Hi, I'd like us to build a small FPV racing quadcopter in the 110 mm class, measured shaft to shaft across the diagonal. Our model shops would sell it ready to fly to people starting out in indoor racing, about 5,000 a year. They fly in dry sports halls, now and then outside on a calm day, and they crash a lot. The shops need to put one right at the counter, so a motor or a propeller has to change without a soldering iron.

It has to run on the packs the shops already stock: single-cell lithium-polymer, 3.7 V, 500 mAh, 40 x 20 x 8 mm, with a built-in protection board and a BT2.0 two-pole socket. Plan on about 17 W in hover and 0.06 h in the air. Ready to fly it should weigh under 80 g, and it should still lift another 5 g for a lap-timing tag. Our carry cases have pockets 80 mm deep, and it has to go in standing up. Video goes out on 5.8 GHz at 25 mW, which is the legal limit for us.

It should take a flat drop onto its feet from 0.3 m with nothing bent. When it ends up on its back on the floor, the lens must not touch. Pilots change the camera angle between heats, so that has to work by hand, from level to at least 15 degrees up, and stay where they put it. I want to be at about 45 euros for parts and assembly. How you make it and where you buy is up to you.

**Design reasoning**

**What the brief fixes**

I start from an estimate of 59 g. The pieces as drawn add up to about 65 g, and the leads and the controller's components bring that to about 70 g, or 75 g with the tag. Three cases size the craft:
- Hover: 75 g / 4 = 19 g of thrust per rotor.
- Flat drop from 0.3 m: 0.075 kg x 9.81 x 0.3 m / 4 = 0.055 J into each arm.
- Lying on its back: the lens must clear a flat floor.

**Thrust and power from one cell**

1. *Brushed coreless motors, 8.5 x 20 mm.* Brushless motors last longer, but each needs six power switches, 24 in all. A brushed motor that turns one way needs one switch and a diode. The cost aim decides this. The price is brush wear, so motors must be easy to change.

2. *60 mm two-blade propellers, directly on the 1 mm shafts.* The shafts stand on a 78 mm square (110.3 mm diagonal), so neighbouring discs are 18 mm apart. The tips pass 2.1 mm outside the top plate's nearest corners, the rear ones, and only 0.2 mm above its face. A 65 mm propeller would overlap those corners by 0.4 mm.

3. *Each rotor, needed against given.* I estimate 30 g of thrust at 30,000 rpm for 1.5 mN m, still to be tested. Torque goes with thrust, so hover at 75 g needs 1.5 x 19 / 30 = 0.95 mN m. The motor gives 1.0 mN m lasting and 1.5 mN m at peak. Hover's 5% to spare rests on my estimate, so it isn't shown; without it the craft must be lighter or the motor stronger. Two oiled bronze bushes carry each shaft.

4. *Supply.* Hover takes an estimated 4.5 to 5 A. Full throttle takes 4 x 2.3 A for the motors plus the 5 V supply, 9.8 A in all. The plug bears 9 A lasting and 15 A at peak, so its heating at full throttle has to be worked out.

**A frame that bends before it breaks**

5. *Two flat plates on four posts.* A one-piece nylon moulding is the alternative. At about 2.5 GPa its arms would have to be 4.6 mm thick to match the stiffness of 1.5 mm aluminium, and would weigh a quarter more.

6. *Bottom plate: 7075-T6, 1.5 mm, routed and anodised black.* An arm is 9 mm wide and about 30 mm free.
   - Stiffness: 3 x 71,000 x 2.53 / 30³ = 20 N/mm.
   - Drop force: √(2 x 20 x 55) = 47 N.
   - Strength: 3.38 mm³ x 500 MPa / 30 mm = 56 N.

   In a softer 1 mm plate the drop force falls to 26 N, but the arm yields at 25 N. Carbon laminate would save about 4.6 g, but it costs more and snaps when overloaded. The 80 g limit leaves room for the aluminium. The anodising insulates the plate from the leads.

7. *Top plate: phenolic laminate, 1.5 mm, routed.* Its spans are only 28.5 mm between posts, so it can be a material of half the density. The front corners are cut off at 45 degrees close to the screws, and the blade tips clear them by 2.5 mm. Rounded about the screws they would leave 1.6 mm, and the arms' tilt in the full 0.3 m drop uses all of that.

**Holders that are also the feet**

8. *One rubber piece per motor (EPDM, 70 Shore A).* It snaps into a 10.5 mm eye in the arm, grips the can and stands on the floor. A clamp with a separate foot would need screws at every corner. The bore is 8.1 mm for an 8.5 mm can, a 5% stretch. The motor's plug drops out through a slit, so a motor changes without solder. 20,000 holders a year pay for a mould.

**A camera that clicks by hand**

9. *A TPU seat that rocks on the edge of the top plate's notch.* A bracket with a clamp screw would need a tool. Here a rubber band pulls the camera back with about 4 N, and a tongue on the seat clicks along a toothed slot in the bottom plate at 0, 10 and 20 degrees. The slot's ends are the stops. The seat's hook and sole stand between the plates, so it can't lift out.

**Landing on its back**

10. *A hoop of two cable ties,* each locked round one side rail of the top plate, with heat-shrink over both straps. A moulded hood would need a tool; ties cost cents and are cut off when damaged. The hoop's crest is at 71.4 mm. Upside down, the craft rests on the hoop and the two front propellers. Even with the blades turned aside and the hubs on the floor, the lens rim at 20 degrees clears it by about 2 mm. A hoop 12 mm lower could let it touch, and in a hard flip the hoop flexes. So a 4 mm ring of rubber tube, 1.5 mm thick, is stretched over the lens barrel as a guard. It stands 0.8 mm nearer the floor than the lens rim and lands first. It ends level with the glass, which keeps it out of the picture, and the camera's band is pulled over it.

**Stacking the electronics in 11 mm**

11. The controller lies on 1.5 mm foam on the bottom plate. The receiver hangs on 2 mm foam under the top plate, 0.8 mm above the tallest sockets. All sockets open sideways, so plugs come out with the frame closed. The halls are dry, so the boards stay unsealed. Wet grass outside would call for a coating.

**How each piece is made or bought**

- Routed from sheet: both plates. Their outlines need no tooling.
- Injection moulded: propellers in nylon, in two hands; the camera seat in TPU.
- Transfer moulded: motor holders, parted under the collar; the bead strips out of the mould.
- Die-cut from adhesive foam: four pads. The controller and the cell share one shape.
- Etched and assembled: a four-layer controller board.
- Bought: motors (two clockwise, two anticlockwise), camera with 25 mW transmitter and antenna, receiver, connectors, nylon posts and M2 x 6 screws, ties, bands, tape, rubber tube cut to length for the lens guard.

**Leads**

- Motor leads leave the holder's slit, run under the arm inside tape and come up round the body to their plugs.
- Every motor socket has plus on the same pole, so the motor's hand sets its sense.
- The battery leads are staked to the controller with epoxy, which takes the pull of the plug off the joints.

**Assembly and service**

1. Screw the posts to the bottom plate and push in the holders.
2. Feed each motor's plug down the bore and out of the slit, then push the motor home.
3. Stick down the controller, soldered on the bench.
4. Push the guard over the lens, stand the camera and seat in the slot and drop the band over the front posts.
5. Slide the top plate in from the rear with the receiver under it. Screw it down and pull the band over the lens.
6. Push in the plugs, tape the arms, fit the ties and sleeves.
7. Test each motor's sense, then press on the propellers.
8. Band the cell underneath.

To change a motor, pull its propeller and plug, unwind the tape and pull the can up out of its holder.

**Check against the brief**

- 110 mm class: met, 110.3 mm.
- 80 mm pocket: met, 71.4 mm.
- Under 80 g: met, about 70 g by adding up the pieces and leads.
- 5 g extra: to be tested. Estimated thrust is 120 g against 75 g. The tag goes under the cell's band; there is no mount.
- 17 W in hover: to be tested. 4.5 to 5 A at 3.7 V is 16.7 to 18.5 W. Above 17 W, the propeller or the mass must change.
- 0.06 h: to be tested. At 18.5 W it uses 1.1 of the cell's 1.85 Wh.
- Stocked packs and plug: met, drawn with a 40 x 20 x 8 mm cell and the BT2.0 plug for its socket.
- 5.8 GHz at 25 mW: not shown. Europe limits radiated power, and a dipole's gain of 1.64 makes 41 mW of 25 mW at the output. The supplier must state which his 25 mW is; if it is the output, it must drop to 15 mW.
- 0.3 m drop: the arms hold, 47 N against 56 N. The holders' beads and the cell's band are to be tested.
- Lens off the floor: to be tested. With the hoop unbent it clears by about 2 mm at 20 degrees, but the ties can lean. In a hard flip the hoop flexes; the rubber guard then lands first and holds the lens rim about 0.8 mm off the floor. The guard gives a little, and the seat is soft and can click over under a blow, so the guard is to be tested in hard flips. If the lens touches, the hoop must be stiffer or the guard thicker.
- Camera angle: met, 0 to 20 degrees in three clicks. The holding force is to be tested.
- Motor and propeller change without solder: met, by a plug and a press fit.
- 45 euros: not costed; parts and assembly must be priced before release. Brushed motors, aluminium instead of carbon, and the cable-tie hoop serve it.

Weak spots, still open:
- Thrust is only 1.7 times the weight, which is modest for racing, and full throttle uses all of the motor's peak torque. The buyer must say whether that is enough.
- In the full 0.3 m drop the arms tilt enough to bring the blade tips 1.6 mm inward. That leaves about 0.5 mm at the top plate's rear corners, and the rubber holders give as well, so a turning blade may still nick the plate. This is to be tested; if it does, the rear corners must be cut back too.
- The antenna's tail stands outside the hoop's protection, and must be moved inside or braced.
- There is no fuse, and the cell's own protection board trips only at 15 A, so a jammed 2.3 A motor could burn. The controller therefore senses each motor's current in a shunt and switches a jammed motor off before it overheats, which is to be tested.

design.py (build123d, millimetres) builds the pieces and their assembly, and ends with product, the parts list, where each made piece names the folder of its shop programs. Its other words: bodies: what moves as one, the first standing still; joins: how the copies of a body hold; joints: a tree, each at 0 in the pose drawn; holds_by: the pair that keeps a setting, or hand, or load; flexible: thin and springy; stops: copies that meet at the end of a range; cables: drawn only; order: each copy with the way it comes from, and how far; show: about six seconds of the product at work; bends: pressed aside as the other moves; in_place: wound, tied or threaded where it sits; yearly: how many are made in a year; spec: the ratings, loads, sizes and flows of such a product; drives: what moves each axis; tools: tool points with their payload; balances: it walks, flies, swims or balances. Part 1 of 2:

FILE: design.py
"""Micro FPV quadcopter, 110 mm between opposite shafts, with four brushed motors. +x is forward, +y is left."""

import math

from build123d import *


MOTOR_PITCH = 78
ARM_LENGTH = MOTOR_PITCH / math.sqrt(2)
ARM_ANGLES = (45, -45, -135, 135)  # front left, front right, rear right, rear left
PLATE = 1.5
DECK_Z = 19.5
DECK_TOP = DECK_Z + PLATE
BODY_X, BODY_Y = 19.5, 17.5
ARM_W = 9
SIDE_ROOT_R, END_ROOT_R = 12, 7
FLARE_AT, FLARE_R = 43, 25
EYE_D, EYE_BORE = 16.4, 10.5
EYE_KEY_R, KEY_PLAY = 1.3, 0.1  # a notch toward the arm clocks the holder
TAB_W, TAB_ROOT_R = 6.6, 1.2
TAB_X, TAB_Y = 23.8, 23
DECK_WINDOW, DECK_WINDOW_AT, DECK_WINDOW_R = (20, 9.5), (-3.5, 6.5), 3
POST_PITCH, POST_H, POST_AF = 28.5, 11, 4
SCREW_D, SCREW_L, SCREW_HOLE = 2, 6, 2.2
SCREW_HEAD_D, SCREW_HEAD_H = 4, 1.6
ROOF_Z = DECK_TOP + POST_H
ROOF_TOP = ROOF_Z + PLATE
WAIST_Y, RAIL_Y, SPINE_Y = 13.2, 10, 2.3
NOTCH_X, NOTCH_Y = 10, 11
# Corners (x, y, radius) of the top plate's left half and of its windows; the front corner is cut off at 45 degrees, clear of the blade tips
ROOF_CORNERS = [(-28.2, 0, 18.6), (-14.6, 18.7, 2.9), (-9.1, WAIST_Y, 3), (1.4, WAIST_Y, 20), (14.2, 17.8, 2), (17.6, 14.4, 0.5), (17.6, NOTCH_Y, 3), (NOTCH_X, NOTCH_Y, 1.2)]
SIDE_WINDOW = [(-8.6, SPINE_Y, 1.5), (-0.8, SPINE_Y, 1.5), (5.8, RAIL_Y, 1.2), (-13.6, RAIL_Y, 1.2)]
TAIL_WINDOW = [(-23, 0, 19), (-19.7, 9.6, 1.3), (-12.4, 0, 3)]

# Motor, 8520 coreless; heights from the underside of its end cap
MOTOR_D, MOTOR_L, MOTOR_Z = 8.5, 20, 9.5
SHAFT_D, SHAFT_TOP = 1, 25.4
BOSS_D, BOSS_H = 3.2, 0.9
VENT_D, VENT_R = 1, 2.9
CAN_WALL = 0.4
TUBE_D, TUBE_Z = 2.6, 5.6
BUSH_D, BUSH_L, BUSH_PLAY = 1.8, 2, 0.03
MAGNET_D, MAGNET_Z, MAGNET_L = 6.2, 6, 12.5
CUP_D, CUP_WALL, CUP_Z, CUP_L, CUP_FLOOR = 7.3, 0.35, 4.4, 14, 1
COMMUTATOR_D, COMMUTATOR_Z, SEGMENTS = 1.8, 2, 5
CAP_H, CAP_FLOOR, CAP_ROOM = 3.8, 1.2, 6
BRUSH_T, BRUSH_W, BRUSH_Z = 0.15, 0.9, 2.4
BRUSH_ANGLE, LEAD_R = 66, 2.4  # the leads leave the cap under the two brush posts

# Motor holder
COLLAR_RIM, COLLAR_H, COLLAR_TOP_D = 1.8, 4, 10.2
CUP_BOTTOM, CUP_EDGE_R = 7.6, 1.4
FOOT_D, FOOT_EDGE_R, FOOT_ROOT_R = 6, 2, 0.8
HOLDER_BORE, BORE_LEAD = 8.1, 0.4  # the can stretches it by 5%
BEAD_D, BEAD_RIM, BEAD_H = 12.5, 0.9, 2.4
FOOT_BORE, FOOT_FLOOR = 2.6, 2.5
WELL_D, WELL_DEPTH = 6.8, 1.6  # the can stands on a ledge, with its leads free in this well
SLIT_W, SLIT_DRAFT = 2.4, 3.5  # the motor's plug drops out through this slit, and the leads climb in it to the arm

# Propeller; heights from the underside of the hub
PROP_D, PROP_Z = 60, 31.3
HUB_D, HUB_H, HUB_NOSE_D = 4.4, 4.8, 3.6
HUB_BAND = (1.4, 4.4)
PROP_BORE, PROP_GRIP, PROP_RIB = 1.05, 0.8, 0.25  # the 1 mm shaft crushes three ribs in the bore
PROP_SEAT = MOTOR_Z + SHAFT_TOP - PROP_Z  # the bore is blind: its floor stops on the shaft's end, 0.9 clear of the motor
DIMPLE_D, DIMPLE_DEPTH, PIP_D = 1.8, 0.4, 0.8
LEAD_IN = 0.2  # at the propeller's bore, the post's thread and the plugs' noses
BLADE_EDGE, TIP_R = 0.4, 2.4
# Blade sections of 18 mm pitch, whose tips run above the top plate: radius, leading edge (ahead, height), trailing edge (behind, height), thickness, camber
BLADE = [
    (1.0, 1.7, 3.8, 1.7, 1.9, 1.3, 0.0),
    (6.0, 3.1, 4.0, 3.1, 1.6, 1.1, 0.2),
    (11.0, 3.9, 3.7, 3.9, 1.7, 1.0, 0.3),
    (16.0, 4.3, 3.5, 4.1, 2.0, 0.9, 0.3),
    (21.0, 4.3, 3.3, 3.8, 2.2, 0.9, 0.2),
    (26.0, 4.0, 3.2, 3.3, 2.4, 0.85, 0.2),
    (31.0, 3.4, 3.2, 2.7, 2.6, 0.85, 0.1),
]
PROP_ANGLES = (-45.5, 46.5, -41, 42.5)

# Flight controller and receiver
FC_L, FC_W, FC_T, FC_R, FC_X = 33, 22, 0.8, 1, -8
FOAM = 1.5
PAD_R = 1
FC_Z = DECK_TOP + FOAM
FC_TOP = FC_Z + FC_T
FC_PAD, FC_PAD_X = (26, 14), -5  # the cell lies on a pad like it
# Side-entry sockets at the controller's edges: depth, height, pitch, poles, wire
MOTOR_SOCKET = (2.8, 1.75, 0.8, 2, 0.6)  # Hirose DF52
CAMERA_SOCKET = (4.2, 3.5, 1.25, 2, 1)  # Molex PicoBlade
RECEIVER_SOCKET = (4.2, 3.5, 1.25, 3, 0.9)  # Molex PicoBlade
SOCKET_SIDE, SOCKET_SKIN, SOCKET_BACK = 0.65, 0.3, 0.7
NOSE_MARGIN, NOSE_TIGHT, KEY_W, GRIP_L = 0.85, 0.04, 0.6, 1.2
# The sockets' mouths and the battery lead's holes, from the controller's middle
MOTOR_MOUTHS = [(10.3, 10.4), (13.6, -10.4), (0, -10.4), (0, 10.4)]
CAMERA_MOUTH, RECEIVER_MOUTH = (5.35, -12.6), (-13.2, 12.7)
BATTERY_PADS, BATTERY_HEADING = [(-14.1, -5.6), (-14.1, -8.9)], 215
STAKING, STAKING_AT = (4.2, 6.6, 2.2), (-14.9, -7.5)
RX_L, RX_W, RX_H, RX_X = 28.5, 23, 2.2, -9.7
RX_NOSE = 3.5  # the bare end with the solder pads
AERIAL_D, AERIAL_X = 1.1, (-11, -22.7)
RX_WRAP, RX_BOARD_T, RX_CARD = 0.2, 0.6, 0.2
# The receiver hangs under the top plate, on a pad that follows the web between the windows: its left half
RX_PAD, RX_PAD_T = [(-12, 0, 1), (-17, 6.5, 0.5), (-11.9, 6.5, 1), (-8.9, 1.9, 1), (-0.6, 1.9, 1), (4.4, 7.7, 0.5)], 2
RX_Z = ROOF_Z - RX_PAD_T - RX_CARD - RX_H

# Cell, 1S 500 mAh, with its protection board and its pad
CELL_L, CELL_W, CELL_H, CELL_X = 40, 20, 8, -1
CELL_GUARD = (2.5, 17, 5)
CELL_TAIL = CELL_X - CELL_L / 2
CELL_Z = DECK_Z - FOAM - CELL_H
CELL_BAND_W, CELL_BAND_T = 2.2, 1
CELL_BAND_Y = 19.8

# Camera and transmitter; x along the lens and z along the boards, from the lower edge of the notch, on which the seat rocks
CAMERA_TILT, CAMERA_TILT_MAX, CAMERA_SETTINGS = 10, 20, 3
SEAT_W, SEAT_T, SEAT_TOP = 19, 1.5, 3.7
SEAT_HOOK, SEAT_LIP, SEAT_SOLE = (2.5, 1.4), (1, 1.2), -10.9
SEAT_EAR = [(SEAT_W / 2, 2), (POST_PITCH / 2 + 0.7, 0.3)]  # root and tip: distance from the middle, reach behind the edge
TONGUE_AT, TONGUE_R, TONGUE_W = (0.2, -12.3), 1.2, 9.1
RACK_W, RACK_PLAY, RACK_TOOTH = 9, 0.05, 0.2  # the toothed slot for the tongue in the bottom plate
CAMERA_PAD, CAMERA_PAD_T = (18, 11), 0.5  # firm acrylic foam tape, 0.6 MPa or stiffer
BOARD_W, BOARD_H, BOARD_T, BOARD_TOP = 21, 13, 0.8, 3.9
LENS_Z = BOARD_TOP - BOARD_H / 2
VTX_X = SEAT_T + CAMERA_PAD_T
BOARD_GAP = 3.9
SENSOR_X = VTX_X + BOARD_T + BOARD_GAP
MOUNT_X = SENSOR_X + BOARD_T
MOUNT_W, MOUNT_T, MOUNT_D, MOUNT_L = 11, 2, 8.6, 4.2
LENS_THREAD = 7  # M7 x 0.35
LENS_CONE, LENS_RIM, LENS_FACE = 14.5, 15.9, 21.3
LENS_BACK_D, LENS_FRONT_D, GLASS_D = 13, 12.4, 11
LENS_GUARD = (4, 1.5, 0.05)  # length, wall, grip on the barrel
HEADER_Y, HEADER_W, HEADER_H, HEADER_PITCH = 9, 2.4, 7.6, 2.5
HEADER_DROP = 3  # the left header stands lower than the right

# Antenna, in the frame's coordinates
BOOT_FOOT, BOOT_TIP, BOOT_D = (10.6, 0, 36.9), (7.5, 0, 41.3), 3.6
BOOT_FOOT_W, BOOT_MOUTH = 8, (0.35, 1)
COAX_D = 1.4
COAX_WAY = [(4.1, -0.3, 43.7), (-8.9, -1.4, 48.1)]
ANTENNA_ROOT, ANTENNA_HEADING, ANTENNA_RISE, ANTENNA_L = (-19.6, -5.8, 51), -152.5, 3, 29
SLEEVE_D, SLEEVE_FROM, SLEEVE_TO, TIP_D, SHRINK = 5.9, 2.5, 12.5, 3.5, 0.4

# Hoop of two cable ties
HOOP_X, HOOP_TOP, HOOP_R, HOOP_SIDE_R, HOOP_BLEND = -5.7, 70.3, 14, 100, 7
TIE_W, TIE_T = 3.6, 1.1
TIE_HEAD, TIE_HEAD_Y = (6.4, 5.2, 4.6), 14.3
HOOP_Z = ROOF_TOP + TIE_HEAD[2]
SLEEVE_TOP, SLEEVE_WALL = 61.3, 0.5

# Tape, camera band, battery plug
TAPE_FROM, TAPE_T = 26, 0.2
LEAD_D, WIRE_D, RX_WIRE_D = MOTOR_SOCKET[4], CAMERA_SOCKET[4], RECEIVER_SOCKET[4]
BATTERY_WIRE_D, TWIST = 1.6, 9
BAND_D, BAND_Z = 1.6, 30
PLUG_AT, PLUG_HEADING = (-38, -10.4, 26), 146
PLUG_HEAD, PLUG_TAIL, PLUG_SHOULDER = (4.6, 4.6, 6.6), (3.8, 3, 5.2), 0.6
PIN_PITCH, PIN_D = 2, 1  # the solid gold-plated contacts of the BT2.0 standard
SOCKET_L, SOCKET_GRIP = 6.85, (3, 4.5, 5.8)

STAND = (Align.CENTER, Align.CENTER, Align.MIN)
AHEAD = (Align.MIN, Align.CENTER, Align.CENTER)
ARMS = [Rot(0, 0, a) for a in ARM_ANGLES]
HOLDERS = [arm * Pos(ARM_LENGTH, 0, 0) for arm in ARMS]
MOTORS = [holder * Pos(0, 0, MOTOR_Z) for holder in HOLDERS]
# Clockwise and anticlockwise motors have mirrored brushes: these trail in both, and plus meets opposite sides of the commutator
BRUSH_HANDS = [Rot(0, 0, -BRUSH_ANGLE) * Pos(0, COMMUTATOR_D + BRUSH_T, 0), Rot(0, 0, BRUSH_ANGLE)]
PROPS = [Pos(h.position.X, h.position.Y, PROP_Z) * Rot(0, 0, a) for h, a in zip(HOLDERS, PROP_ANGLES)]
POSTS = [(sx * POST_PITCH / 2, sy * POST_PITCH / 2) for sx, sy in ((1, 1), (1, -1), (-1, -1), (-1, 1))]
PIVOT = Pos(NOTCH_X, 0, ROOF_Z)
CAMERA = PIVOT * Rot(0, -CAMERA_TILT, 0)
*MOTOR_PORTS, CAMERA_PORT, RECEIVER_PORT = [Pos(FC_X + x, y, FC_TOP) * Rot(0, 0, math.copysign(90, y)) for x, y in (*MOTOR_MOUTHS, CAMERA_MOUTH, RECEIVER_MOUTH)]
ANTENNA = Pos(ANTENNA_ROOT) * Rot(0, 0, ANTENNA_HEADING) * Rot(0, -ANTENNA_RISE, 0)
PLUG = Pos(PLUG_AT) * Rot(0, 0, PLUG_HEADING)
SOCKET = Pos(-14, 15.5, CELL_Z + CELL_H / 2)


def at(place, x=0, y=0, z=0):
    """A point of a placed piece, in the frame's coordinates."""
    return tuple((place * Pos(x, y, z)).position)


def rounded(corners):
    """A face through corners (x, y, radius)."""
    with BuildSketch() as face:
        Polygon(*[c[:2] for c in corners], align=None)
        for x, y, r in corners:
            if r:
                fillet(face.vertices().sort_by_distance((x, y, 0))[0], r)
    outline = face.face()
    return outline if outline.normal_at().Z > 0 else -outline


def both_sides(corners):
    """The corners of a left half, followed by those of the right."""
    return corners + [(x, -y, r) for x, y, r in reversed(corners) if y]


def turned(corners, axis=Axis.Z):
    """A solid of revolution from corners (radius, height, fillet) about Z, or (length, radius, fillet) about X."""
    with BuildPart() as part:
        with BuildSketch(Plane.XZ):
            add(rounded(corners))
        revolve(axis=axis)
    return part.part


def tube(outer, inner, z, length):
    with BuildPart() as part:
        with BuildSketch(Plane.XY.offset(z)):
            Circle(outer / 2)
            if inner:
                Circle(inner / 2, mode=Mode.SUBTRACT)
        extrude(amount=length)
    return part.part


def pad(size, thickness):
    with BuildPart() as part:
        with BuildSketch():
            RectangleRounded(*size, PAD_R)
        extrude(amount=thickness)
    return part.part


# ---------------------------------------------------------------- frame


def deck_corners():
    """One arm with its two roots and the next tab, four times round."""
    half, eye = ARM_W / 2, EYE_D / 2
    reach = ARM_LENGTH - FLARE_AT
    flare = math.asin(eye / math.hypot(reach, half)) - math.atan2(half, reach)
    corners = []
    for k in range(4):
        before, after = ((BODY_X, END_ROOT_R), (BODY_Y, SIDE_ROOT_R))[:: -1 if k % 2 else 1]
        tab = TAB_X if k % 2 else TAB_Y
        arm = [(FLARE_AT, -half, FLARE_R), (ARM_LENGTH - eye * math.sin(flare), -eye * math.cos(flare), 0)]
        arm = [(*tuple(Vector(x, y).rotate(Axis.Z, 45))[:2], r) for x, y, r in both_sides(arm)]
        quarter = [
            (before[0], TAB_W / 2, TAB_ROOT_R),
            (before[0], before[0] - half * math.sqrt(2), before[1]),
            *arm,
            (after[0] - half * math.sqrt(2), after[0], after[1]),
            (TAB_W / 2, after[0], TAB_ROOT_R),
            (TAB_W / 2, tab, TAB_W / 2 - 0.3),
            (-TAB_W / 2, tab, TAB_W / 2 - 0.3),
        ]
        corners += [(*tuple(Vector(x, y).rotate(Axis.Z, 90 * k))[:2], r) for x, y, r in quarter]
    return corners


def camera_rack():
    """A pair of hollows for each setting of the camera, with low teeth between them; the slot's ends are the stops."""
    stations = [at(PIVOT * Rot(0, -k * CAMERA_TILT_MAX / (CAMERA_SETTINGS - 1), 0), TONGUE_AT[0], 0, TONGUE_AT[1])[0] for k in range(CAMERA_SETTINGS)]
    with BuildSketch() as rack:
        with Locations(*[(x, 0) for x in stations]):
            SlotOverall(RACK_W, 2 * (TONGUE_R + RACK_PLAY), rotation=90)
        with Locations((stations[0], 0)):
            Rectangle(stations[-1] - stations[0], RACK_W - 2 * RACK_TOOTH, align=(Align.MIN, Align.CENTER))
    return rack.sketch


def make_bottom_plate():
    with BuildPart() as plate:
        with BuildSketch():
            add(rounded(deck_corners()))
            with GridLocations(MOTOR_PITCH, MOTOR_PITCH, 2, 2):
                Circle(EYE_D / 2)
                Circle(EYE_BORE / 2, mode=Mode.SUBTRACT)
            with PolarLocations(ARM_LENGTH - EYE_BORE / 2, 4, ARM_ANGLES[0]):
                Circle(EYE_KEY_R, mode=Mode.SUBTRACT)
            with Locations(*[(DECK_WINDOW_AT[0], side * DECK_WINDOW_AT[1]) for side in (1, -1)]):
                RectangleRounded(*DECK_WINDOW, DECK_WINDOW_R, mode=Mode.SUBTRACT)
            add(camera_rack(), mode=Mode.SUBTRACT)
        extrude(amount=PLATE)
        with Locations(*POSTS):
            Hole(SCREW_HOLE / 2)
    return plate.part


def make_top_plate():
    with BuildPart() as plate:
        with BuildSketch():
            add(rounded(both_sides(ROOF_CORNERS)))
            add(rounded(both_sides(TAIL_WINDOW)), mode=Mode.SUBTRACT)
            for side in (1, -1):
                add(rounded([(x, side * y, r) for x, y, r in SIDE_WINDOW]), mode=Mode.SUBTRACT)
        extrude(amount=PLATE)
        with Locations(*POSTS):
            Hole(SCREW_HOLE / 2)
    return plate.part


def make_post():
    with BuildPart() as post:
        with BuildSketch():
            RegularPolygon(POST_AF / 2, 6, major_radius=False)
            Circle(SCREW_D / 2, mode=Mode.SUBTRACT)  # M2 through
        extrude(amount=POST_H)
        chamfer(post.edges().filter_by(GeomType.CIRCLE), LEAD_IN)
    return post.part


def make_screw():
    """ISO 7045 pan head with a cross recess."""
    head = SCREW_HEAD_D / 2
    with BuildPart() as screw:
        add(turned([(0, -SCREW_L, 0), (SCREW_D / 2, -SCREW_L, 0.25), (SCREW_D / 2, 0, 0), (head, 0, 0), (head, SCREW_HEAD_H, 1), (0, SCREW_HEAD_H, 0)]))
        for plane in (Plane.XZ, Plane.YZ):
            with BuildSketch(plane):
                Polygon((-1.1, SCREW_HEAD_H), (-0.4, 0.4), (0.4, 0.4), (1.1, SCREW_HEAD_H), align=None)
            extrude(amount=0.25, both=True, mode=Mode.SUBTRACT)
    return screw.part


def holder_outside():
    eye, cup, foot = EYE_D / 2, EYE_BORE / 2, FOOT_D / 2
    return [
        (0, 0, 0), (foot, 0, FOOT_EDGE_R), (foot, CUP_BOTTOM, FOOT_ROOT_R), (cup, CUP_BOTTOM, CUP_EDGE_R),
        (cup, DECK_Z - BEAD_H, 0), (BEAD_D / 2, DECK_Z - BEAD_RIM, 0), (BEAD_D / 2, DECK_Z, 0), (cup, DECK_Z, 0), (cup, DECK_TOP, 0),
        (eye, DECK_TOP, 0), (eye, DECK_TOP + COLLAR_RIM, 2), (COLLAR_TOP_D / 2, DECK_TOP + COLLAR_H, 0.8),
    ]


def holder_inside():
    top, bore, well, foot = DECK_TOP + COLLAR_H, HOLDER_BORE / 2, WELL_D / 2, FOOT_BORE / 2
    return [
        (bore + BORE_LEAD, top, 0), (bore, top - BORE_LEAD, 0), (bore, MOTOR_Z, 0), (well, MOTOR_Z, 0),
        (LEAD_R, MOTOR_Z - 0.7 * WELL_DEPTH, 1), (foot, MOTOR_Z - WELL_DEPTH, 0), (foot, FOOT_FLOOR, 0.8), (0, FOOT_FLOOR, 0),
    ]


def holder_slit():
    """It widens downward, and opens the well's floor down to the top of the foot."""
    with BuildPart() as slit:
        with BuildSketch(Plane.XY.offset(DECK_Z - BEAD_H)):
            Rectangle(EYE_D / 2, SLIT_W, align=(Align.MAX, Align.CENTER))
        extrude(amount=CUP_BOTTOM - DECK_Z + BEAD_H, taper=-SLIT_DRAFT)
    return slit.part


def make_motor_holder():
    with BuildPart() as holder:
        add(turned(holder_outside() + holder_inside()))
        with BuildSketch(Plane.XY.offset(DECK_Z)):
            with Locations((-EYE_BORE / 2, 0)):
                Circle(EYE_KEY_R - KEY_PLAY)
            Circle(HOLDER_BORE / 2 + BORE_LEAD, mode=Mode.SUBTRACT)
        extrude(amount=PLATE)
        add(holder_slit(), mode=Mode.SUBTRACT)
    return holder.part


# ---------------------------------------------------------------- motor and propeller


def make_motor_can():
    r, inner, top = MOTOR_D / 2, MOTOR_D / 2 - CAN_WALL, MOTOR_L - CAN_WALL
    with BuildPart() as can:
        add(turned([(inner, 0, 0), (r, 0, 0), (r, MOTOR_L, 0.5), (TUBE_D / 2, MOTOR_L, 0), (TUBE_D / 2, top, 0), (inner, top, 0)]))
        with Locations((0, VENT_R, MOTOR_L), (0, -VENT_R, MOTOR_L)):
            Hole(VENT_D / 2, 1)
    return can.part


def make_motor_tube():
    top = MOTOR_L + BOSS_H
    return turned([(BUSH_D / 2, TUBE_Z, 0), (TUBE_D / 2, TUBE_Z, 0), (TUBE_D / 2, MOTOR_L, 0), (BOSS_D / 2, MOTOR_L, 0), (BOSS_D / 2, top, 0.3), (BUSH_D / 2, top, 0)])


def make_motor_bush():
    return tube(BUSH_D, SHAFT_D + BUSH_PLAY, 0, BUSH_L)


def make_motor_magnet():
    return tube(MAGNET_D, TUBE_D, MAGNET_Z, MAGNET_L)


def make_motor_cap():
    r = MOTOR_D / 2 - CAN_WALL
    with BuildPart() as cap:
        add(turned([(0, 0, 0), (r, 0, 0), (r, CAP_H, 0), (CAP_ROOM / 2, CAP_H, 0), (CAP_ROOM / 2, CAP_FLOOR, 0), (0, CAP_FLOOR, 0)]))
        with Locations((0, LEAD_R), (0, -LEAD_R)):
            Cylinder(LEAD_D / 2, CAP_FLOOR, align=STAND, mode=Mode.SUBTRACT)
    return cap.part


def make_motor_brush():
    """A leaf on a post in the cap's floor; it lies against the commutator."""
    with BuildPart() as brush:
        with BuildSketch(Plane.XZ.offset(COMMUTATOR_D / 2)):
            Polygon((-2.6, CAP_FLOOR), (-1.8, CAP_FLOOR), (-1.8, BRUSH_Z), (1, BRUSH_Z), (1, BRUSH_Z + BRUSH_W), (-2.6, BRUSH_Z + BRUSH_W), align=None)
        extrude(amount=BRUSH_T)
    return brush.part


def make_motor_shaft():
    return turned([(0, CAP_FLOOR, 0), (SHAFT_D / 2, CAP_FLOOR, 0.2), (SHAFT_D / 2, SHAFT_TOP, 0.2), (0, SHAFT_TOP, 0)])


def make_motor_winding():
    r, top, floor = CUP_D / 2, CUP_Z + CUP_L, CUP_Z + CUP_FLOOR
    return turned([(SHAFT_D / 2, CUP_Z, 0), (r, CUP_Z, 0), (r, top, 0), (r - CUP_WALL, top, 0), (r - CUP_WALL, floor, 0), (SHAFT_D / 2, floor, 0)])


def make_motor_commutator():
    with BuildPart() as commutator:
        with BuildSketch(Plane.XY.offset(COMMUTATOR_Z)):
            Circle(COMMUTATOR_D / 2)
            Circle(SHAFT_D / 2, mode=Mode.SUBTRACT)
            with PolarLocations(COMMUTATOR_D / 2, SEGMENTS):
                Rectangle(0.3, 0.1, mode=Mode.SUBTRACT)
        extrude(amount=CUP_Z - COMMUTATOR_Z)
    return commutator.part


def blade_point(row, hand, u, lift=0):
    """A point of a blade's mean line, from the trailing edge (u = -1) to the leading edge (u = 1), raised by lift."""
    r, ahead, high, behind, low, _, camber = row
    share = (u + 1) / 2
    return Vector(r, hand * (share * (ahead + behind) - behind), low + share * (high - low) + camber * (1 - u * u) + lift)


def bow(start, middle, end):
    """The parabola through three points."""
    return Edge.make_bezier(start, middle * 2 - (start + end) / 2, end)


def blade_section(row, hand):
    top, bottom = ([blade_point(row, hand, u, side * (BLADE_EDGE if u else row[5]) / 2) for u in (-1, 0, 1)] for side in (1, -1))
    return Face(Wire([bow(*top), Edge.make_line(top[2], bottom[2]), bow(*bottom[::-1]), Edge.make_line(bottom[0], top[0])]))


def propeller(hand):
    """hand 1 lifts when it turns anticlockwise, seen from above; -1 is its mirror image."""
    tip, (_, ahead, _, behind, *_) = PROP_D / 2, BLADE[-1]
    with BuildPart() as blade:
        loft([blade_section(row, hand) for row in BLADE])
        with BuildSketch():
            add(rounded([(0, hand * 12, 0), (tip, hand * (ahead - 0.3), TIP_R), (tip, hand * (0.3 - behind), TIP_R), (0, -hand * 11, 0)]))
        extrude(amount=HUB_H, mode=Mode.INTERSECT)
    hub, mouth, floor = HUB_D / 2, PROP_BORE / 2 + LEAD_IN, HUB_H - DIMPLE_DEPTH
    dimple = [(DIMPLE_D / 2, HUB_H, 0), (DIMPLE_D / 2 - 0.3, floor, 0), (PIP_D / 2, floor, 0), (PIP_D / 2, floor + DIMPLE_DEPTH / 2, 0), (0, floor + DIMPLE_DEPTH / 2, 0)]  # the gate's pip stands in it
    with BuildPart() as prop:
        add(turned([(0, mouth, 0), (mouth, 0, 0), (HUB_NOSE_D / 2, 0, 0), (hub, HUB_BAND[0], 0), (hub, HUB_BAND[1], 0), (hub - 0.3, HUB_H, 0), *dimple]))
        with PolarLocations(0, 2):
            add(blade.part)
        with BuildSketch():
            Circle(PROP_BORE / 2)
            with PolarLocations(PROP_GRIP / 2, 3):
                Rectangle(PROP_BORE, PROP_RIB, align=(Align.MIN, Align.CENTER), mode=Mode.SUBTRACT)
        extrude(amount=PROP_SEAT, mode=Mode.SUBTRACT)
    return prop.part


def make_propeller_cw():
    return propeller(-1)


def make_propeller_ccw():
    return propeller(1)


# ---------------------------------------------------------------- electronics


def make_flight_controller():
    with BuildPart() as board:
        with BuildSketch():
            RectangleRounded(FC_L, FC_W, FC_R)
        extrude(amount=FC_T)
    return board.part


def nose_section(socket, tight=0):
    """Across a plug's nose, with its key on top."""
    _, height, pitch, poles, _ = socket
    with BuildSketch(Plane.YZ) as nose:
        with Locations((0, height / 2)):
            Rectangle((poles - 1) * pitch + 2 * NOSE_MARGIN + tight, height - 2 * SOCKET_SKIN)
            Rectangle(KEY_W, height / 2, align=(Align.CENTER, Align.MIN))
    return nose.sketch


def wire_socket(socket):
    """Its mouth faces +x."""
    depth, height, pitch, poles, _ = socket
    with BuildPart() as body:
        Box(depth, (poles - 1) * pitch + 2 * (NOSE_MARGIN + SOCKET_SIDE), height, align=(Align.MAX, Align.CENTER, Align.MIN))
        extrude(nose_section(socket), depth - SOCKET_BACK, dir=(-1, 0, 0), mode=Mode.SUBTRACT)
        with Locations((SOCKET_BACK - depth, 0, height / 2)):
            with GridLocations(0, pitch, 1, poles):
                Box(depth / 2, 0.2, 0.3, align=AHEAD)  # pins
    return body.part


def wire_plug(socket):
    """As it sits in its socket; the grip stays outside."""
    depth, height, pitch, poles, wire = socket
    with BuildPart() as body:
        extrude(nose_section(socket, NOSE_TIGHT), depth - SOCKET_BACK, dir=(-1, 0, 0))
        chamfer(body.edges().group_by(Axis.X)[0].filter_by(Axis.Z).group_by(Axis.Z)[0], LEAD_IN)
        with Locations((0, 0, height / 2)):
            Box(GRIP_L, (poles - 1) * pitch + 2 * NOSE_MARGIN + SOCKET_SIDE, height - SOCKET_SKIN, align=AHEAD)
        with BuildSketch(Plane.YZ):
            with Locations((0, height / 2)):
                with GridLocations(pitch, 0, poles, 1):
                    Circle(wire / 2)
        extrude(amount=depth, both=True, mode=Mode.SUBTRACT)
    return body.part


def make_motor_socket():
    return wire_socket(MOTOR_SOCKET)


def make_motor_plug():
    return wire_plug(MOTOR_SOCKET)


def make_camera_socket():
    return wire_socket(CAMERA_SOCKET)


def make_camera_plug():
    return wire_plug(CAMERA_SOCKET)


def make_receiver_socket():
    return wire_socket(RECEIVER_SOCKET)


def make_receiver_plug():
    return wire_plug(RECEIVER_SOCKET)


def make_lead_staking():
    """The battery leads lie flat on their lands, with only their bare cores bent down into the holes; this bead takes the pull of the plug off the joints."""
    with BuildPart() as bead:
        with Locations(STAKING_AT):
            Box(*STAKING, align=STAND)
        fillet(bead.edges().filter_by(Axis.Z) + bead.edges().group_by(Axis.Z)[-1], 0.6)
        with Locations(*[Pos(x, y, BATTERY_WIRE_D / 2 - 0.1) * Rot(0, 0, BATTERY_HEADING) * Rot(0, 90, 0) for x, y in BATTERY_PADS]):
            Cylinder(BATTERY_WIRE_D / 2, STAKING[1], align=STAND, mode=Mode.SUBTRACT)
    return bead.part


def make_controller_pad():
    return pad(FC_PAD, FOAM)


def make_receiver_pad():
    with BuildPart() as part:
        with BuildSketch():
            add(rounded(both_sides(RX_PAD)))
        extrude(amount=RX_PAD_T)
    return part.part


def make_camera_pad():
    return pad(CAMERA_PAD, CAMERA_PAD_T)


def make_camera_seat():
    """It carries the camera and rocks with it. The band pulls the corner of its hook on to the notch's lower edge, and its ears lie behind the front posts;
    hook and sole stand between the two plates, so it can't lift or drop. The tongue's ball ends click along the rack without any lifting."""
    slope = math.tan(math.radians(CAMERA_TILT_MAX))
    relief, ledge = PLATE * slope, BOARD_TOP - BOARD_H
    lip, nose, heel = VTX_X + BOARD_T, VTX_X + BOARD_T + SEAT_LIP[0], TONGUE_AT[0] - TONGUE_R
    with BuildPart() as seat:
        with BuildSketch(Plane.XZ):
            add(rounded([
                (0, 0, 0), (relief, PLATE, 0), (relief, SEAT_TOP, 0.4), (SEAT_T, SEAT_TOP, 0), (SEAT_T, ledge, 0),
                (lip, ledge, 0), (lip, ledge + SEAT_LIP[1], 0.3), (nose, ledge + SEAT_LIP[1], 0.3), (nose, SEAT_SOLE, 0.5),
                (heel, SEAT_SOLE, 0), (heel, ledge, 1), (0, ledge + SEAT_T, 1), (0, -SEAT_HOOK[1], 0.5), (-SEAT_HOOK[0], -SEAT_HOOK[1], 0.5), (-SEAT_HOOK[0], 0, 0.5),
            ]))
        extrude(amount=SEAT_W / 2)
        for y, behind in SEAT_EAR:
            with BuildSketch(Plane.XZ.offset(y)):
                Polygon((-behind, 0), (-behind, -SEAT_HOOK[1]), (SEAT_T, -SEAT_HOOK[1]), (SEAT_T, -SEAT_T * slope), (0, 0), align=None)
        loft(ruled=True)
        mirror(about=Plane.XZ)
        with Locations((TONGUE_AT[0], 0, SEAT_SOLE)):
            Box(2 * TONGUE_R, TONGUE_W - 2 * TONGUE_R, SEAT_SOLE - TONGUE_AT[1], align=(Align.CENTER, Align.CENTER, Align.MAX))
        with BuildSketch(Plane.XY.offset(TONGUE_AT[1])):
            with Locations((TONGUE_AT[0], 0)):
                SlotOverall(TONGUE_W, 2 * TONGUE_R, rotation=90)
            split(bisect_by=Plane.YZ.offset(TONGUE_AT[0]))
        revolve(axis=Axis((TONGUE_AT[0], 0, TONGUE_AT[1]), (0, 1, 0)))
    return seat.part


def make_receiver_wrap():
    with BuildPart() as wrap:
        with BuildSketch(Plane.YZ):
            with Locations((0, RX_H / 2)):
                RectangleRounded(RX_W, RX_H, 0.3)
                Rectangle(RX_W - 2 * RX_WRAP, RX_H - 2 * RX_WRAP, mode=Mode.SUBTRACT)
        extrude(amount=RX_L / 2, both=True)
        with Locations(*[Pos(x - RX_X, -RX_W / 2, RX_H - 0.9) * Rot(90, 0, 0) for x in AERIAL_X]):
            Hole(AERIAL_D / 2 + 0.1, 1)
    return wrap.part


def make_receiver_board():
    """With its radio chip, processor, amplifier, crystal and bind button."""
    with BuildPart() as board:
        with Locations((RX_NOSE / 2, 0, RX_WRAP)):
            Box(RX_L + RX_NOSE, RX_W - 2 * RX_WRAP, RX_BOARD_T, align=STAND)
        for x, y, length, width, height in ((-6, 0, 4, 4, 1.2), (5, 2, 5, 5, 1.2), (-11.5, -4, 3, 3, 0.9), (-5, 6, 3.2, 2.5, 0.8), (11, -6, 3, 2.5, 1.2)):
            with Locations((x, y, RX_WRAP + RX_BOARD_T)):
                Box(length, width, height, align=STAND)
    return board.part


def make_receiver_card():
    with BuildPart() as card:
        with Locations((0, 0, RX_H)):
            Box(RX_L, RX_W, RX_CARD, align=STAND)
    return card.part


def make_cell():
    with BuildPart() as cell:
        Box(CELL_L, CELL_W, CELL_H, align=STAND)
        fillet(cell.edges(), 1.2)
    return cell.part


def make_cell_guard():
    """The cell's protection board, taped over its tabs."""
    with BuildPart() as guard:
        Box(*CELL_GUARD, align=(Align.MAX, Align.CENTER, Align.CENTER))
        fillet(guard.edges().group_by(Axis.X)[0], 0.6)
    return guard.part


def make_cell_socket():
    """Its nose enters the battery plug's mouth, and its key the slot."""
    with BuildPart() as socket:
        Box(*SOCKET_GRIP, align=AHEAD)
        Box(SOCKET_L, PLUG_HEAD[1] - 1.3, PLUG_HEAD[2] - 1.3, align=AHEAD)
        with Locations((0, 0, SOCKET_GRIP[2] / 2 - 0.1)):
            Box(SOCKET_GRIP[0] + 1, 0.8, 0.8, align=AHEAD)
        with Locations((SOCKET_L, 0, PIN_PITCH / 2), (SOCKET_L, 0, -PIN_PITCH / 2)):
            Cylinder(PIN_D / 2, 8, rotation=(0, 90, 0), mode=Mode.SUBTRACT)
    return socket.part


def make_battery_plug():
    with BuildPart() as plug:
        Box(*PLUG_TAIL, align=AHEAD)
        with Locations((PLUG_TAIL[0], 0, 0)):
            Box(*PLUG_HEAD, align=AHEAD)
        chamfer(plug.edges().filter_by(Axis.Y).group_by(Axis.X)[1].filter_by(lambda e: e.length > PLUG_TAIL[1]), PLUG_SHOULDER)
        with Locations((PLUG_TAIL[0] + 0.8, 0, 0)):
            Box(PLUG_HEAD[0], PLUG_HEAD[1] - 1.2, PLUG_HEAD[2] - 1.2, align=AHEAD, mode=Mode.SUBTRACT)
        with Locations((PLUG_TAIL[0] + PLUG_HEAD[0], 0, PLUG_HEAD[2] / 2)):
            Box(2, 1, 2, mode=Mode.SUBTRACT)  # key slot
        with Locations((0, 0, PIN_PITCH / 2), (0, 0, -PIN_PITCH / 2)):
            Box(1.5, 1.8, 1.7, align=AHEAD, mode=Mode.SUBTRACT)
            with Locations(Pos(PLUG_TAIL[0], 0, 0) * Rot(0, 90, 0)):
                Cylinder(PIN_D / 2, PLUG_HEAD[0] - 0.8, align=STAND)  # pins
    return plug.part


# ---------------------------------------------------------------- camera, transmitter and antenna


def small_board(x):
    with BuildPart() as board:
        with BuildSketch(Plane.YZ.offset(x)):
            with Locations((0, LENS_Z)):
                RectangleRounded(BOARD_W, BOARD_H, 0.8)
        extrude(amount=BOARD_T)
    return board.part


def make_transmitter_board():
    return small_board(VTX_X)


def make_camera_board():
    return small_board(SENSOR_X)


def make_transmitter_shield():
    """The can over the radio chip, and the row of leads at its upper edge."""
    with BuildPart() as shield:
        with Locations((VTX_X + BOARD_T, 2, LENS_Z + 0.5)):
            Box(1.4, 10.5, 10.5, align=AHEAD)
            fillet(shield.edges().group_by(Axis.X)[-1], 0.3)
        with Locations((VTX_X + BOARD_T, 1, LENS_Z + 5.75)):
            with GridLocations(0, 0.65, 1, 6):
                Box(1.1, 0.3, 0.8, align=AHEAD)
    return shield.part


def make_board_header():
    """Three pins in a notched strip; one at each end joins the two boards."""
    with BuildPart() as header:
        with BuildSketch(Plane.YZ.offset(VTX_X + BOARD_T)):
            with Locations((0, BOARD_TOP - 0.8 - HEADER_H / 2)):
                with GridLocations(0, HEADER_PITCH, 1, 3):
                    RectangleRounded(HEADER_W, HEADER_H - 2 * HEADER_PITCH, 0.7)
        extrude(amount=BOARD_GAP)
    return header.part


def make_camera_capacitor():
    """An 0805 chip."""
    with BuildPart() as chip:
        Box(1.1, 2, 1.25, align=AHEAD)
    return chip.part


def make_header_joint():
    """A header pin's end in its cone of solder."""
    return turned([(0, 0, 0), (0, 0.85, 0), (0.6, 0.35, 0.3), (1, 0.3, 0), (1, 0, 0)], Axis.X)


def make_image_sensor():
    with BuildPart() as sensor:
        with Locations((MOUNT_X, 0, LENS_Z)):
            Box(0.8, 5.5, 5.5, align=AHEAD)
    return sensor.part


def make_lens_holder():
    with BuildPart() as holder:
        with BuildSketch(Plane.YZ.offset(MOUNT_X)):
            with Locations((0, LENS_Z)):
                RectangleRounded(MOUNT_W, MOUNT_W, 2)
        extrude(amount=MOUNT_T)
        with Locations(Pos(MOUNT_X, 0, LENS_Z) * Rot(0, 90, 0)):
            Cylinder(MOUNT_D / 2, MOUNT_L, align=STAND)
            Cylinder(LENS_THREAD / 2, MOUNT_L, align=STAND, mode=Mode.SUBTRACT)
            Box(LENS_THREAD, LENS_THREAD, 1.2, align=STAND, mode=Mode.SUBTRACT)
    return holder.part


def make_lens_barrel():
    back, neck, glass = MOUNT_X + MOUNT_T, LENS_THREAD / 2, GLASS_D / 2
    outside = [(back, neck, 0), (LENS_CONE, neck, 0), (LENS_RIM, LENS_BACK_D / 2, 0.4), (LENS_FACE, LENS_FRONT_D / 2, 0.3)]
    return turned([(back, 2, 0), *outside, (LENS_FACE, glass, 0), (LENS_FACE - 1.5, glass, 0), (LENS_FACE - 1.5, glass - 0.8, 0), (LENS_RIM, 2, 0)], Axis.X)


def make_lens_glass():
    return turned([(LENS_FACE - 1.5, 0, 0), (LENS_FACE - 1.5, GLASS_D / 2, 0), (LENS_FACE - 0.1, GLASS_D / 2, 0), (LENS_FACE - 0.1, 0, 0)], Axis.X)


def make_lens_guard():
    """A ring of rubber tube, drawn as stretched over the tapered barrel. It ends level with the glass, and meets the floor before the lens rim."""
    length, wall, grip = LENS_GUARD
    front = LENS_FACE - 0.1
    back = front - length
    taper = (LENS_BACK_D - LENS_FRONT_D) / 2 / (LENS_FACE - LENS_RIM)
    wide, narrow = [LENS_FRONT_D / 2 + taper * (LENS_FACE - x) - grip for x in (back, front)]
    return turned([(back, wide, 0), (back, wide + wall, 0), (front, narrow + wall, 0), (front, narrow, 0)], Axis.X)


def coax_way():
    boot = (Vector(BOOT_TIP) - Vector(BOOT_FOOT)).normalized()
    aft = Plane(ANTENNA).x_dir
    return Spline(BOOT_TIP, *COAX_WAY, ANTENNA_ROOT, tangents=(boot, aft))


def make_antenna_boot():
    """Heat-shrink over the coax's joint: flat on the board's edge, oval and open at its mouth."""
    edge = Plane(CAMERA * Pos(VTX_X + BOARD_T / 2, 0, BOARD_TOP))
    mouth = Plane(BOOT_TIP, x_dir=Vector(0, 1, 0).cross(Vector(BOOT_TIP) - Vector(BOOT_FOOT)), z_dir=Vector(BOOT_TIP) - Vector(BOOT_FOOT))
    with BuildPart() as boot:
        with BuildSketch(edge):
            Ellipse(1.2, BOOT_FOOT_W / 2)
        with BuildSketch(mouth):
            Ellipse(BOOT_D / 2 - 0.5, BOOT_D / 2 + 0.1)
        loft()
        with BuildSketch(mouth):
            Ellipse(BOOT_D / 2 - 0.5 - BOOT_MOUTH[0], BOOT_D / 2 + 0.1 - BOOT_MOUTH[0])
            Circle(COAX_D / 2, mode=Mode.SUBTRACT)
        extrude(amount=-BOOT_MOUTH[1], mode=Mode.SUBTRACT)
    return boot.part


def make_antenna_coax():
    with BuildPart() as coax:
        with BuildLine() as way:
            coax_way()
        with BuildSketch(Plane(way.line @ 0, z_dir=way.line % 0)):
            Circle(COAX_D / 2)
        sweep()
    return coax.part


def make_antenna_dipole():
    """The brass sleeve on the coax's braid, and beyond it the bare core, a quarter wave long at 5.8 GHz."""
    sleeve, coax = SLEEVE_D / 2 - SHRINK, COAX_D / 2
    return turned([(0, 0, 0), (0, coax, 0), (SLEEVE_TO - 0.5, coax, 0), (SLEEVE_TO - 0.5, sleeve - 0.25, 0), (SLEEVE_FROM + SHRINK, sleeve - 0.25, 0), (SLEEVE_FROM + SHRINK, sleeve, 0),
                   (SLEEVE_TO, sleeve, 0), (SLEEVE_TO, 0.4, 0), (SLEEVE_TO + 13, 0.4, 0), (SLEEVE_TO + 13, 0, 0)], Axis.X)


def make_antenna_cover():
    sleeve, tip, cone = SLEEVE_D / 2, TIP_D / 2, SLEEVE_TO + 3
    outside = [(0, 1.5, 0), (1.6, 1.6, 0.8), (SLEEVE_FROM, sleeve, 0.5), (SLEEVE_TO + 0.3, sleeve, 1), (cone, tip, 2), (ANTENNA_L - 2, tip, 2), (ANTENNA_L, tip + 0.4, 0)]
    inside = [(ANTENNA_L, tip - SHRINK, 0), (cone, tip - SHRINK, 0), (SLEEVE_TO, sleeve - SHRINK, 0), (SLEEVE_FROM + SHRINK, sleeve - SHRINK, 0), (2, COAX_D / 2, 0), (0, COAX_D / 2, 0)]
    return turned(outside + inside, Axis.X)


# ---------------------------------------------------------------- hoop, tape and bands


def hoop_band(inner, outer, low, high=None):
    """The strip between two offsets from the hoop's middle line, from height low upward, in the plane of the hoop."""
    centre = Vector(0, HOOP_TOP - HOOP_R)
    out = Vector(1, 0).rotate(Axis.Z, HOOP_BLEND)
    side = centre + out * (HOOP_R - HOOP_SIDE_R)
    with BuildSketch() as band:
        with BuildLine():
            feet = []
            for offset_by in (inner, outer):
                top, flank = HOOP_R + offset_by, HOOP_SIDE_R + offset_by
                feet.append(Vector(side.X + math.sqrt(flank**2 - (low - side.Y) ** 2), low))
                RadiusArc(feet[-1], centre + out * top, -flank)
                RadiusArc(centre + out * top, centre + Vector(0, top), -top)
            Line(*feet)
            Line(centre + Vector(0, HOOP_R + inner), centre + Vector(0, HOOP_R + outer))
        make_face()
        if high:
            split(bisect_by=Plane.XZ.offset(-high), keep=Keep.TOP)
    return band.sketch


def cable_tie(inner):
    """Locked round the left rail; its tail arches over to the other side, from inner to inner + TIE_T off the hoop's middle line."""
    with BuildPart() as tie:
        with BuildSketch(Plane.YZ):
            add(hoop_band(inner, inner + TIE_T, HOOP_Z))
            mirror(about=Plane.YZ)
            with Locations(((RAIL_Y + WAIST_Y) / 2, ROOF_Z + PLATE / 2)):
                RectangleRounded(WAIST_Y - RAIL_Y + 2 * TIE_T, PLATE + 2 * TIE_T, TIE_T)
                Rectangle(WAIST_Y - RAIL_Y, PLATE, mode=Mode.SUBTRACT)
        extrude(amount=TIE_W / 2, both=True)
        with BuildPart() as head:
            with Locations((0, TIE_HEAD_Y, ROOF_TOP)):
                Box(*TIE_HEAD, align=STAND)
            chamfer(head.edges().filter_by(Axis.Y).group_by(Axis.Z)[-1], 0.6)
            fillet(head.edges().filter_by(Axis.Z), 0.5)
    return tie.part


def make_inner_tie():
    return cable_tie(-TIE_T)


def make_outer_tie():
    return cable_tie(0)


def make_hoop_sleeve():
    with BuildPart() as sleeve:
        with BuildSketch(Plane.YZ):
            add(hoop_band(-TIE_T - SLEEVE_WALL, TIE_T + SLEEVE_WALL, HOOP_Z, SLEEVE_TOP))
        extrude(amount=TIE_W / 2 + SLEEVE_WALL, both=True)
        fillet(sleeve.edges().filter_by(GeomType.CIRCLE), 1.3 * SLEEVE_WALL)
        with BuildSketch(Plane.YZ):
            add(hoop_band(-TIE_T, TIE_T, HOOP_Z - 1))
        extrude(amount=TIE_W / 2, both=True, mode=Mode.SUBTRACT)
    return sleeve.part


def make_arm_tape():
    """Round the arm and the leads that run under it."""
    stations = [(TAPE_FROM, ARM_W / 2), (FLARE_AT - 4, ARM_W / 2), (FLARE_AT, ARM_W / 2 + 0.35)]
    with BuildPart() as tape:
        for grow, mode in ((TAPE_T, Mode.ADD), (0, Mode.SUBTRACT)):
            for x, half in stations:
                with BuildSketch(Plane.YZ.offset(x)):
                    Polygon(*[(side * y, z) for side in (1, -1) for y, z in [(half - 1.5 + grow, -1.2 - grow), (half + grow, -grow), (half + grow, PLATE + grow)][::side]], align=None)
            loft(ruled=True, mode=mode)
    return tape.part


def make_camera_band():
    """Hooked behind both front posts; one strand crosses over the lens holder and one under it. Stretched to 1.9 times its length, it pulls 4 N; round in section."""
    post, reach = POST_PITCH / 2, POST_AF / 2 + BAND_D / 2
    seat, clear = MOUNT_X + MOUNT_T + BAND_D / 2, MOUNT_D / 2 + BAND_D / 2 - 0.1
    outer, behind, inner = (post, post + reach, BAND_Z), (post - reach - 0.1, post, BAND_Z - 0.4), (post, post - reach, BAND_Z - 0.8)
    over = [at(CAMERA, seat, 0, LENS_Z + clear), at(CAMERA, seat, clear * 0.9, LENS_Z + clear * 0.72), (18.9, 10.5, 32.3), (17.4, post + 0.8, BAND_Z + 0.4), outer]
    under = [inner, (19, post - reach - 0.3, 28.8), (21.8, 7.4, 28.2), at(CAMERA, seat + 0.6, 0, LENS_Z - clear)]
    with BuildPart() as band:
        with BuildLine() as way:
            Spline(*over, tangents=((0, 1, 0), (-1, 0, 0)))
            Spline(outer, behind, inner, tangents=((-1, 0, 0), (1, 0, 0)))
            Spline(*under, tangents=((1, 0, 0), (0, -1, 0)))
        with BuildSketch(Plane(over[0], z_dir=(0, 1, 0))):
            Circle(BAND_D / 2)
        sweep()
        mirror(about=Plane.XZ)
    return band.part


def make_cell_band():
    """Looped over both side tabs; its two strands pass under the cell."""
    x, t, bite = TAB_W / 2, CELL_BAND_T, 0.1
    near, far = CELL_BAND_Y - CELL_BAND_W / 2, CELL_BAND_Y + CELL_BAND_W / 2
    with BuildPart() as band:
        with BuildSketch(Plane.YZ.offset(x)):
            add(rounded([(0, CELL_Z + bite, 0), (CELL_W / 2 - bite, CELL_Z + bite, 1), (CELL_W / 2 - bite, CELL_Z + 2, 0), (near, DECK_Z - 1, 1), (near, DECK_TOP, 0), (far, DECK_TOP, 0), (far, DECK_Z - 1.5, 2), (CELL_W / 2 + t, CELL_Z + 1.2, 0), (CELL_W / 2 + t, CELL_Z - t, 2), (0, CELL_Z - t, 0)]))
        extrude(amount=t + 0.3)
        with BuildSketch(Plane.XZ.offset(-far)):
            add(rounded([(0, DECK_TOP, 0), (x + t + 0.3, DECK_TOP, 0), (x + t + 0.3, DECK_TOP + t, 0.9), (0, DECK_TOP + t, 0)]))
        extrude(amount=CELL_BAND_W)
        mirror(about=Plane.YZ)
        mirror(about=Plane.XZ)
    return band.part

CAPACITORS = [(x, y, LENS_Z + z) for x, y, z in (
    *[(MOUNT_X, y, z) for y in (-7, 7) for z in (5.4, -5.5)],
    *[(SENSOR_X - 1.1, y, 5.4) for y in (-5.5, -2.5, 0.5, 5.5, 9)],
    *[(VTX_X + BOARD_T, -5.5, z) for z in (5.4, 2.6, -0.2)],
)]
HEADERS = [(HEADER_Y, -HEADER_DROP), (-HEADER_Y, 0)]
HEADER_JOINTS = [(MOUNT_X, y + math.copysign(0.2, y), BOARD_TOP - 2.1 + z - k * HEADER_PITCH) for y, z in HEADERS for k in range(2)]

if __name__ == "__main__":
    post, screw, holder, tape, sleeve = make_post(), make_screw(), make_motor_holder(), make_arm_tape(), make_hoop_sleeve()
    can, motor_tube, bush, magnet, cap, brush = make_motor_can(), make_motor_tube(), make_motor_bush(), make_motor_magnet(), make_motor_cap(), make_motor_brush()
    shaft, winding, commutator = make_motor_shaft(), make_motor_winding(), make_motor_commutator()
    cw, ccw = make_propeller_cw(), make_propeller_ccw()
    header, capacitor, joint = make_board_header(), make_camera_capacitor(), make_header_joint()
    motor_socket, motor_plug, large_pad = make_motor_socket(), make_motor_plug(), make_controller_pad()
    receiver, lens, hoop = Pos(RX_X, 0, RX_Z), CAMERA * Pos(0, 0, LENS_Z), Pos(HOOP_X, 0, 0)
    assembly = Compound(children=[
        Pos(0, 0, DECK_Z) * make_bottom_plate(),  # Bottom plate-1
        Pos(0, 0, ROOF_Z) * make_top_plate(),  # Top plate-1
        *[Pos(x, y, DECK_TOP) * post for x, y in POSTS],  # Post
        *[Pos(x, y, DECK_Z) * Rot(180, 0, 0) * screw for x, y in POSTS],  # Frame screw
        *[Pos(x, y, ROOF_TOP) * screw for x, y in POSTS],  # Frame screw
        *[place * holder for place in HOLDERS],  # Motor holder
        *[place * can for place in MOTORS],  # Motor can
        *[place * motor_tube for place in MOTORS],  # Motor tube
        *[place * Pos(0, 0, z) * bush for place in MOTORS for z in (TUBE_Z, MOTOR_L + BOSS_H - BUSH_L)],  # Motor bush
        *[place * magnet for place in MOTORS],  # Motor magnet
        *[place * cap for place in MOTORS],  # Motor end cap
        *[place * Rot(0, 0, a) * BRUSH_HANDS[k % 2] * brush for k, place in enumerate(MOTORS) for a in (0, 180)],  # Motor brush
        *[place * shaft for place in MOTORS],  # Motor shaft
        *[place * winding for place in MOTORS],  # Motor winding
        *[place * commutator for place in MOTORS],  # Motor commutator
        *[place * cw for place in PROPS[0::2]],  # Propeller CW
        *[place * ccw for place in PROPS[1::2]],  # Propeller CCW
        Pos(FC_PAD_X, 0, DECK_TOP) * large_pad,  # Controller pad-1
        Pos(FC_X, 0, FC_Z) * make_flight_controller(),  # Flight controller-1
        *[place * motor_socket for place in MOTOR_PORTS],  # Motor socket
        *[place * motor_plug for place in MOTOR_PORTS],  # Motor plug
        CAMERA_PORT * make_camera_socket(),  # Camera socket-1
        CAMERA_PORT * make_camera_plug(),  # Camera plug-1
        RECEIVER_PORT * make_receiver_socket(),  # Receiver socket-1
        RECEIVER_PORT * make_receiver_plug(),  # Receiver plug-1
        Pos(FC_X, 0, FC_TOP) * make_lead_staking(),  # Lead staking-1
        Pos(0, 0, ROOF_Z - RX_PAD_T) * make_receiver_pad(),  # Receiver pad-1
        receiver * make_receiver_wrap(),  # Receiver wrap-1
        receiver * make_receiver_board(),  # Receiver board-1
        receiver * make_receiver_card(),  # Receiver card-1
        CAMERA * Pos(SEAT_T, 0, SEAT_TOP - CAMERA_PAD[1] / 2) * Location(Plane.YZ) * make_camera_pad(),  # Camera pad-1
        CAMERA * make_camera_seat(),  # Camera seat-1
        CAMERA * make_transmitter_board(),  # Transmitter board-1
        CAMERA * make_transmitter_shield(),  # Transmitter shield-1
        *[CAMERA * Pos(0, y, z) * header for y, z in HEADERS],  # Board header
        CAMERA * make_camera_board(),  # Camera board-1
        *[CAMERA * Pos(place) * capacitor for place in CAPACITORS],  # Camera capacitor
        *[CAMERA * Pos(place) * joint for place in HEADER_JOINTS],  # Header joint
        CAMERA * make_image_sensor(),  # Image sensor-1
        CAMERA * make_lens_holder(),  # Lens holder-1
        lens * make_lens_barrel(),  # Lens barrel-1
        lens * make_lens_glass(),  # Lens glass-1
        lens * make_lens_guard(),  # Lens guard-1
        Location() * make_antenna_boot(),  # Antenna boot-1
        Location() * make_antenna_coax(),  # Antenna coax-1
        ANTENNA * make_antenna_dipole(),  # Antenna dipole-1
        ANTENNA * make_antenna_cover(),  # Antenna cover-1
        Location() * make_camera_band(),  # Camera band-1
        hoop * make_inner_tie(),  # Inner cable tie-1
        hoop * Rot(0, 0, 180) * make_outer_tie(),  # Outer cable tie-1
        *[hoop * Rot(0, 0, a) * sleeve for a in (0, 180)],  # Hoop sleeve
        *[arm * Pos(0, 0, DECK_Z) * tape for arm in ARMS],  # Arm tape
        PLUG * make_battery_plug(),  # Battery plug-1
        Pos(FC_PAD_X, 0, DECK_Z - FOAM) * large_pad,  # Cell pad-1
        Pos(CELL_X, 0, CELL_Z) * make_cell(),  # Cell-1
        Pos(CELL_TAIL, 0, CELL_Z + CELL_H / 2) * make_cell_guard(),  # Cell protection board-1
        SOCKET * make_cell_socket(),  # Cell socket-1
        Location() * make_cell_band(),  # Cell band-1
    ])

# ---------------------------------------------------------------- wiring

RED, BLACK, BLUE, WHITE, YELLOW = "#dc2a28 plastic", "black plastic", "#2a62b8 plastic", "white plastic", "#d9a21a plastic"


def on_board(place, up=0):
    return (FC_X + place[0], place[1], FC_TOP + up)


def headings(points):
    """From each point's predecessor to its successor."""
    return [(Vector(points[min(k + 1, len(points) - 1)]) - Vector(points[max(k - 1, 0)])).normalized() for k in range(len(points))]


def beside(points, distance):
    """The same way, shifted to its right."""
    return [tuple(Vector(p) + way.cross(Vector(0, 0, 1)).normalized() * distance) for p, way in zip(points, headings(points))]


def cable(d, colour, points, last="frame"):
    bodies = ["frame"] * (len(points) - 2) + [last] * 2
    return {"d": d, "finish": colour, "through": [[body, list(p), list(way)] for body, p, way in zip(bodies, points, headings(points))]}


def plug_end(port, socket, pole):
    """A lead's last two points: straight in to one pole of its plug, counted along the port's y."""
    _, height, pitch, poles, _ = socket
    return [at(port, out, (pole - (poles - 1) / 2) * pitch, height / 2) for out in (GRIP_L + 0.6, 0)]


def motor_leads(k):
    """From the end cap through the holder's well, up its slit, along the underside of the arm, and round the body's side to the plug."""
    side, front = math.copysign(1, MOTOR_MOUTHS[k][1]), k < 2
    colours = (BLUE, RED) if k % 2 == 0 else (BLACK, WHITE)
    under, mouth, leads = DECK_Z - 0.5, FC_X + MOTOR_MOUTHS[k][0], []
    for pole, colour in enumerate(colours):
        half = 2 * pole - 1
        across = half * MOTOR_SOCKET[2] / 2
        well = [at(HOLDERS[k], -r, half * y, z) for r, y, z in ((0, LEAD_R, MOTOR_Z), (0.8, 1.7, 8.8), (2, 0.8, 8.4))]
        slit = [at(HOLDERS[k], -r, across, z) for r, z in ((3.4, 8.4), (4.5, 9), (4.9, 10.4), (4.9, 13.8), (6, 16.2), (8, 18.2), (11, under))]
        if front:
            climb = [(14.6, 17.4, under), (10.6, 17.2, under), (8.2, 18.4, 19.3), (6.8, 18.8, 20.9), (mouth * 0.5 + 3.1, 17.2, 22.2), (mouth, 14.6, 22.9)]
        else:
            climb = [(-14, 17.8, under), (-10.6, 18.6, under), (-8, 19, 19.8), (-7.2, 18, 22), (mouth + 0.2, 15.2, 23.8)]
        middle = [at(ARMS[k], TAPE_FROM, 0, under), *[(x, side * y, z) for x, y, z in climb]]
        leads.append(cable(LEAD_D, colour, [*well, *slit, at(ARMS[k], TAPE_FROM + 2, across, under), *beside(middle, across)[1:], *plug_end(MOTOR_PORTS[k], MOTOR_SOCKET, pole)]))
    return leads


def camera_leads():
    """A twisted pair from its plug, round the front right post, to the camera board's lower corner."""
    way = Spline((1.6, -17.2, 24.9), (8, -17.3, 24.3), (12.5, -17.8, 23.5), (16.6, -17.1, 23.3), (19.8, -14, 23.6))
    count, leads = round(4 * way.length / TWIST), []
    for k, colour in enumerate((RED, BLACK)):
        turns = [way @ (j / count) + Vector(0, 0, WIRE_D / 2 + 0.05).rotate(Axis((0, 0, 0), way % (j / count)), 90 * (j + 1) + 180 * k) for j in range(count + 1)]
        bend = at(CAMERA_PORT, 3.9 - 0.8 * k, 0.7 + 0.9 * k, CAMERA_SOCKET[1] / 2)
        pads = [at(CAMERA, MOUNT_X + 1.3, -10.8, LENS_Z - 5.9 + 1.2 * k), at(CAMERA, MOUNT_X + 0.4, -9.2, LENS_Z - 5.6 + 1.2 * k)]
        leads.append(cable(WIRE_D, colour, [*plug_end(CAMERA_PORT, CAMERA_SOCKET, k)[::-1], bend, *map(tuple, turns), *pads], "camera"))
    return leads


def receiver_leads():
    """Supply, return and serial data: from the plug up in a loop, forward between the receiver and the top plate, and down to its pads."""
    level, pads, leads = ROOF_Z - RX_PAD_T + RX_WIRE_D / 2, RX_Z + RX_WRAP + RX_BOARD_T, []
    for pole, colour in enumerate((RED, BLACK, YELLOW)):
        aside = (pole - 1) * RECEIVER_SOCKET[2]
        loop = [at(RECEIVER_PORT, out, aside, up) for out, up in ((3.8, 2.6), (4.5, 4.5), (3.7, 6.4), (1.6, 7.2))]
        run = beside([at(RECEIVER_PORT, 1.6, 0, 7.2), (-20.4, 11.6, level), (-17, 9.9, level), (-9, 9.9, level), (-2, 9.9, level), (3.5, 9.7, level), (6, 9.5, level - 0.4), (7.4, 9.4, pads)], 0.8 * aside)
        leads.append(cable(RX_WIRE_D, colour, [*plug_end(RECEIVER_PORT, RECEIVER_SOCKET, pole)[::-1], *loop, *run[1:]]))
    return leads
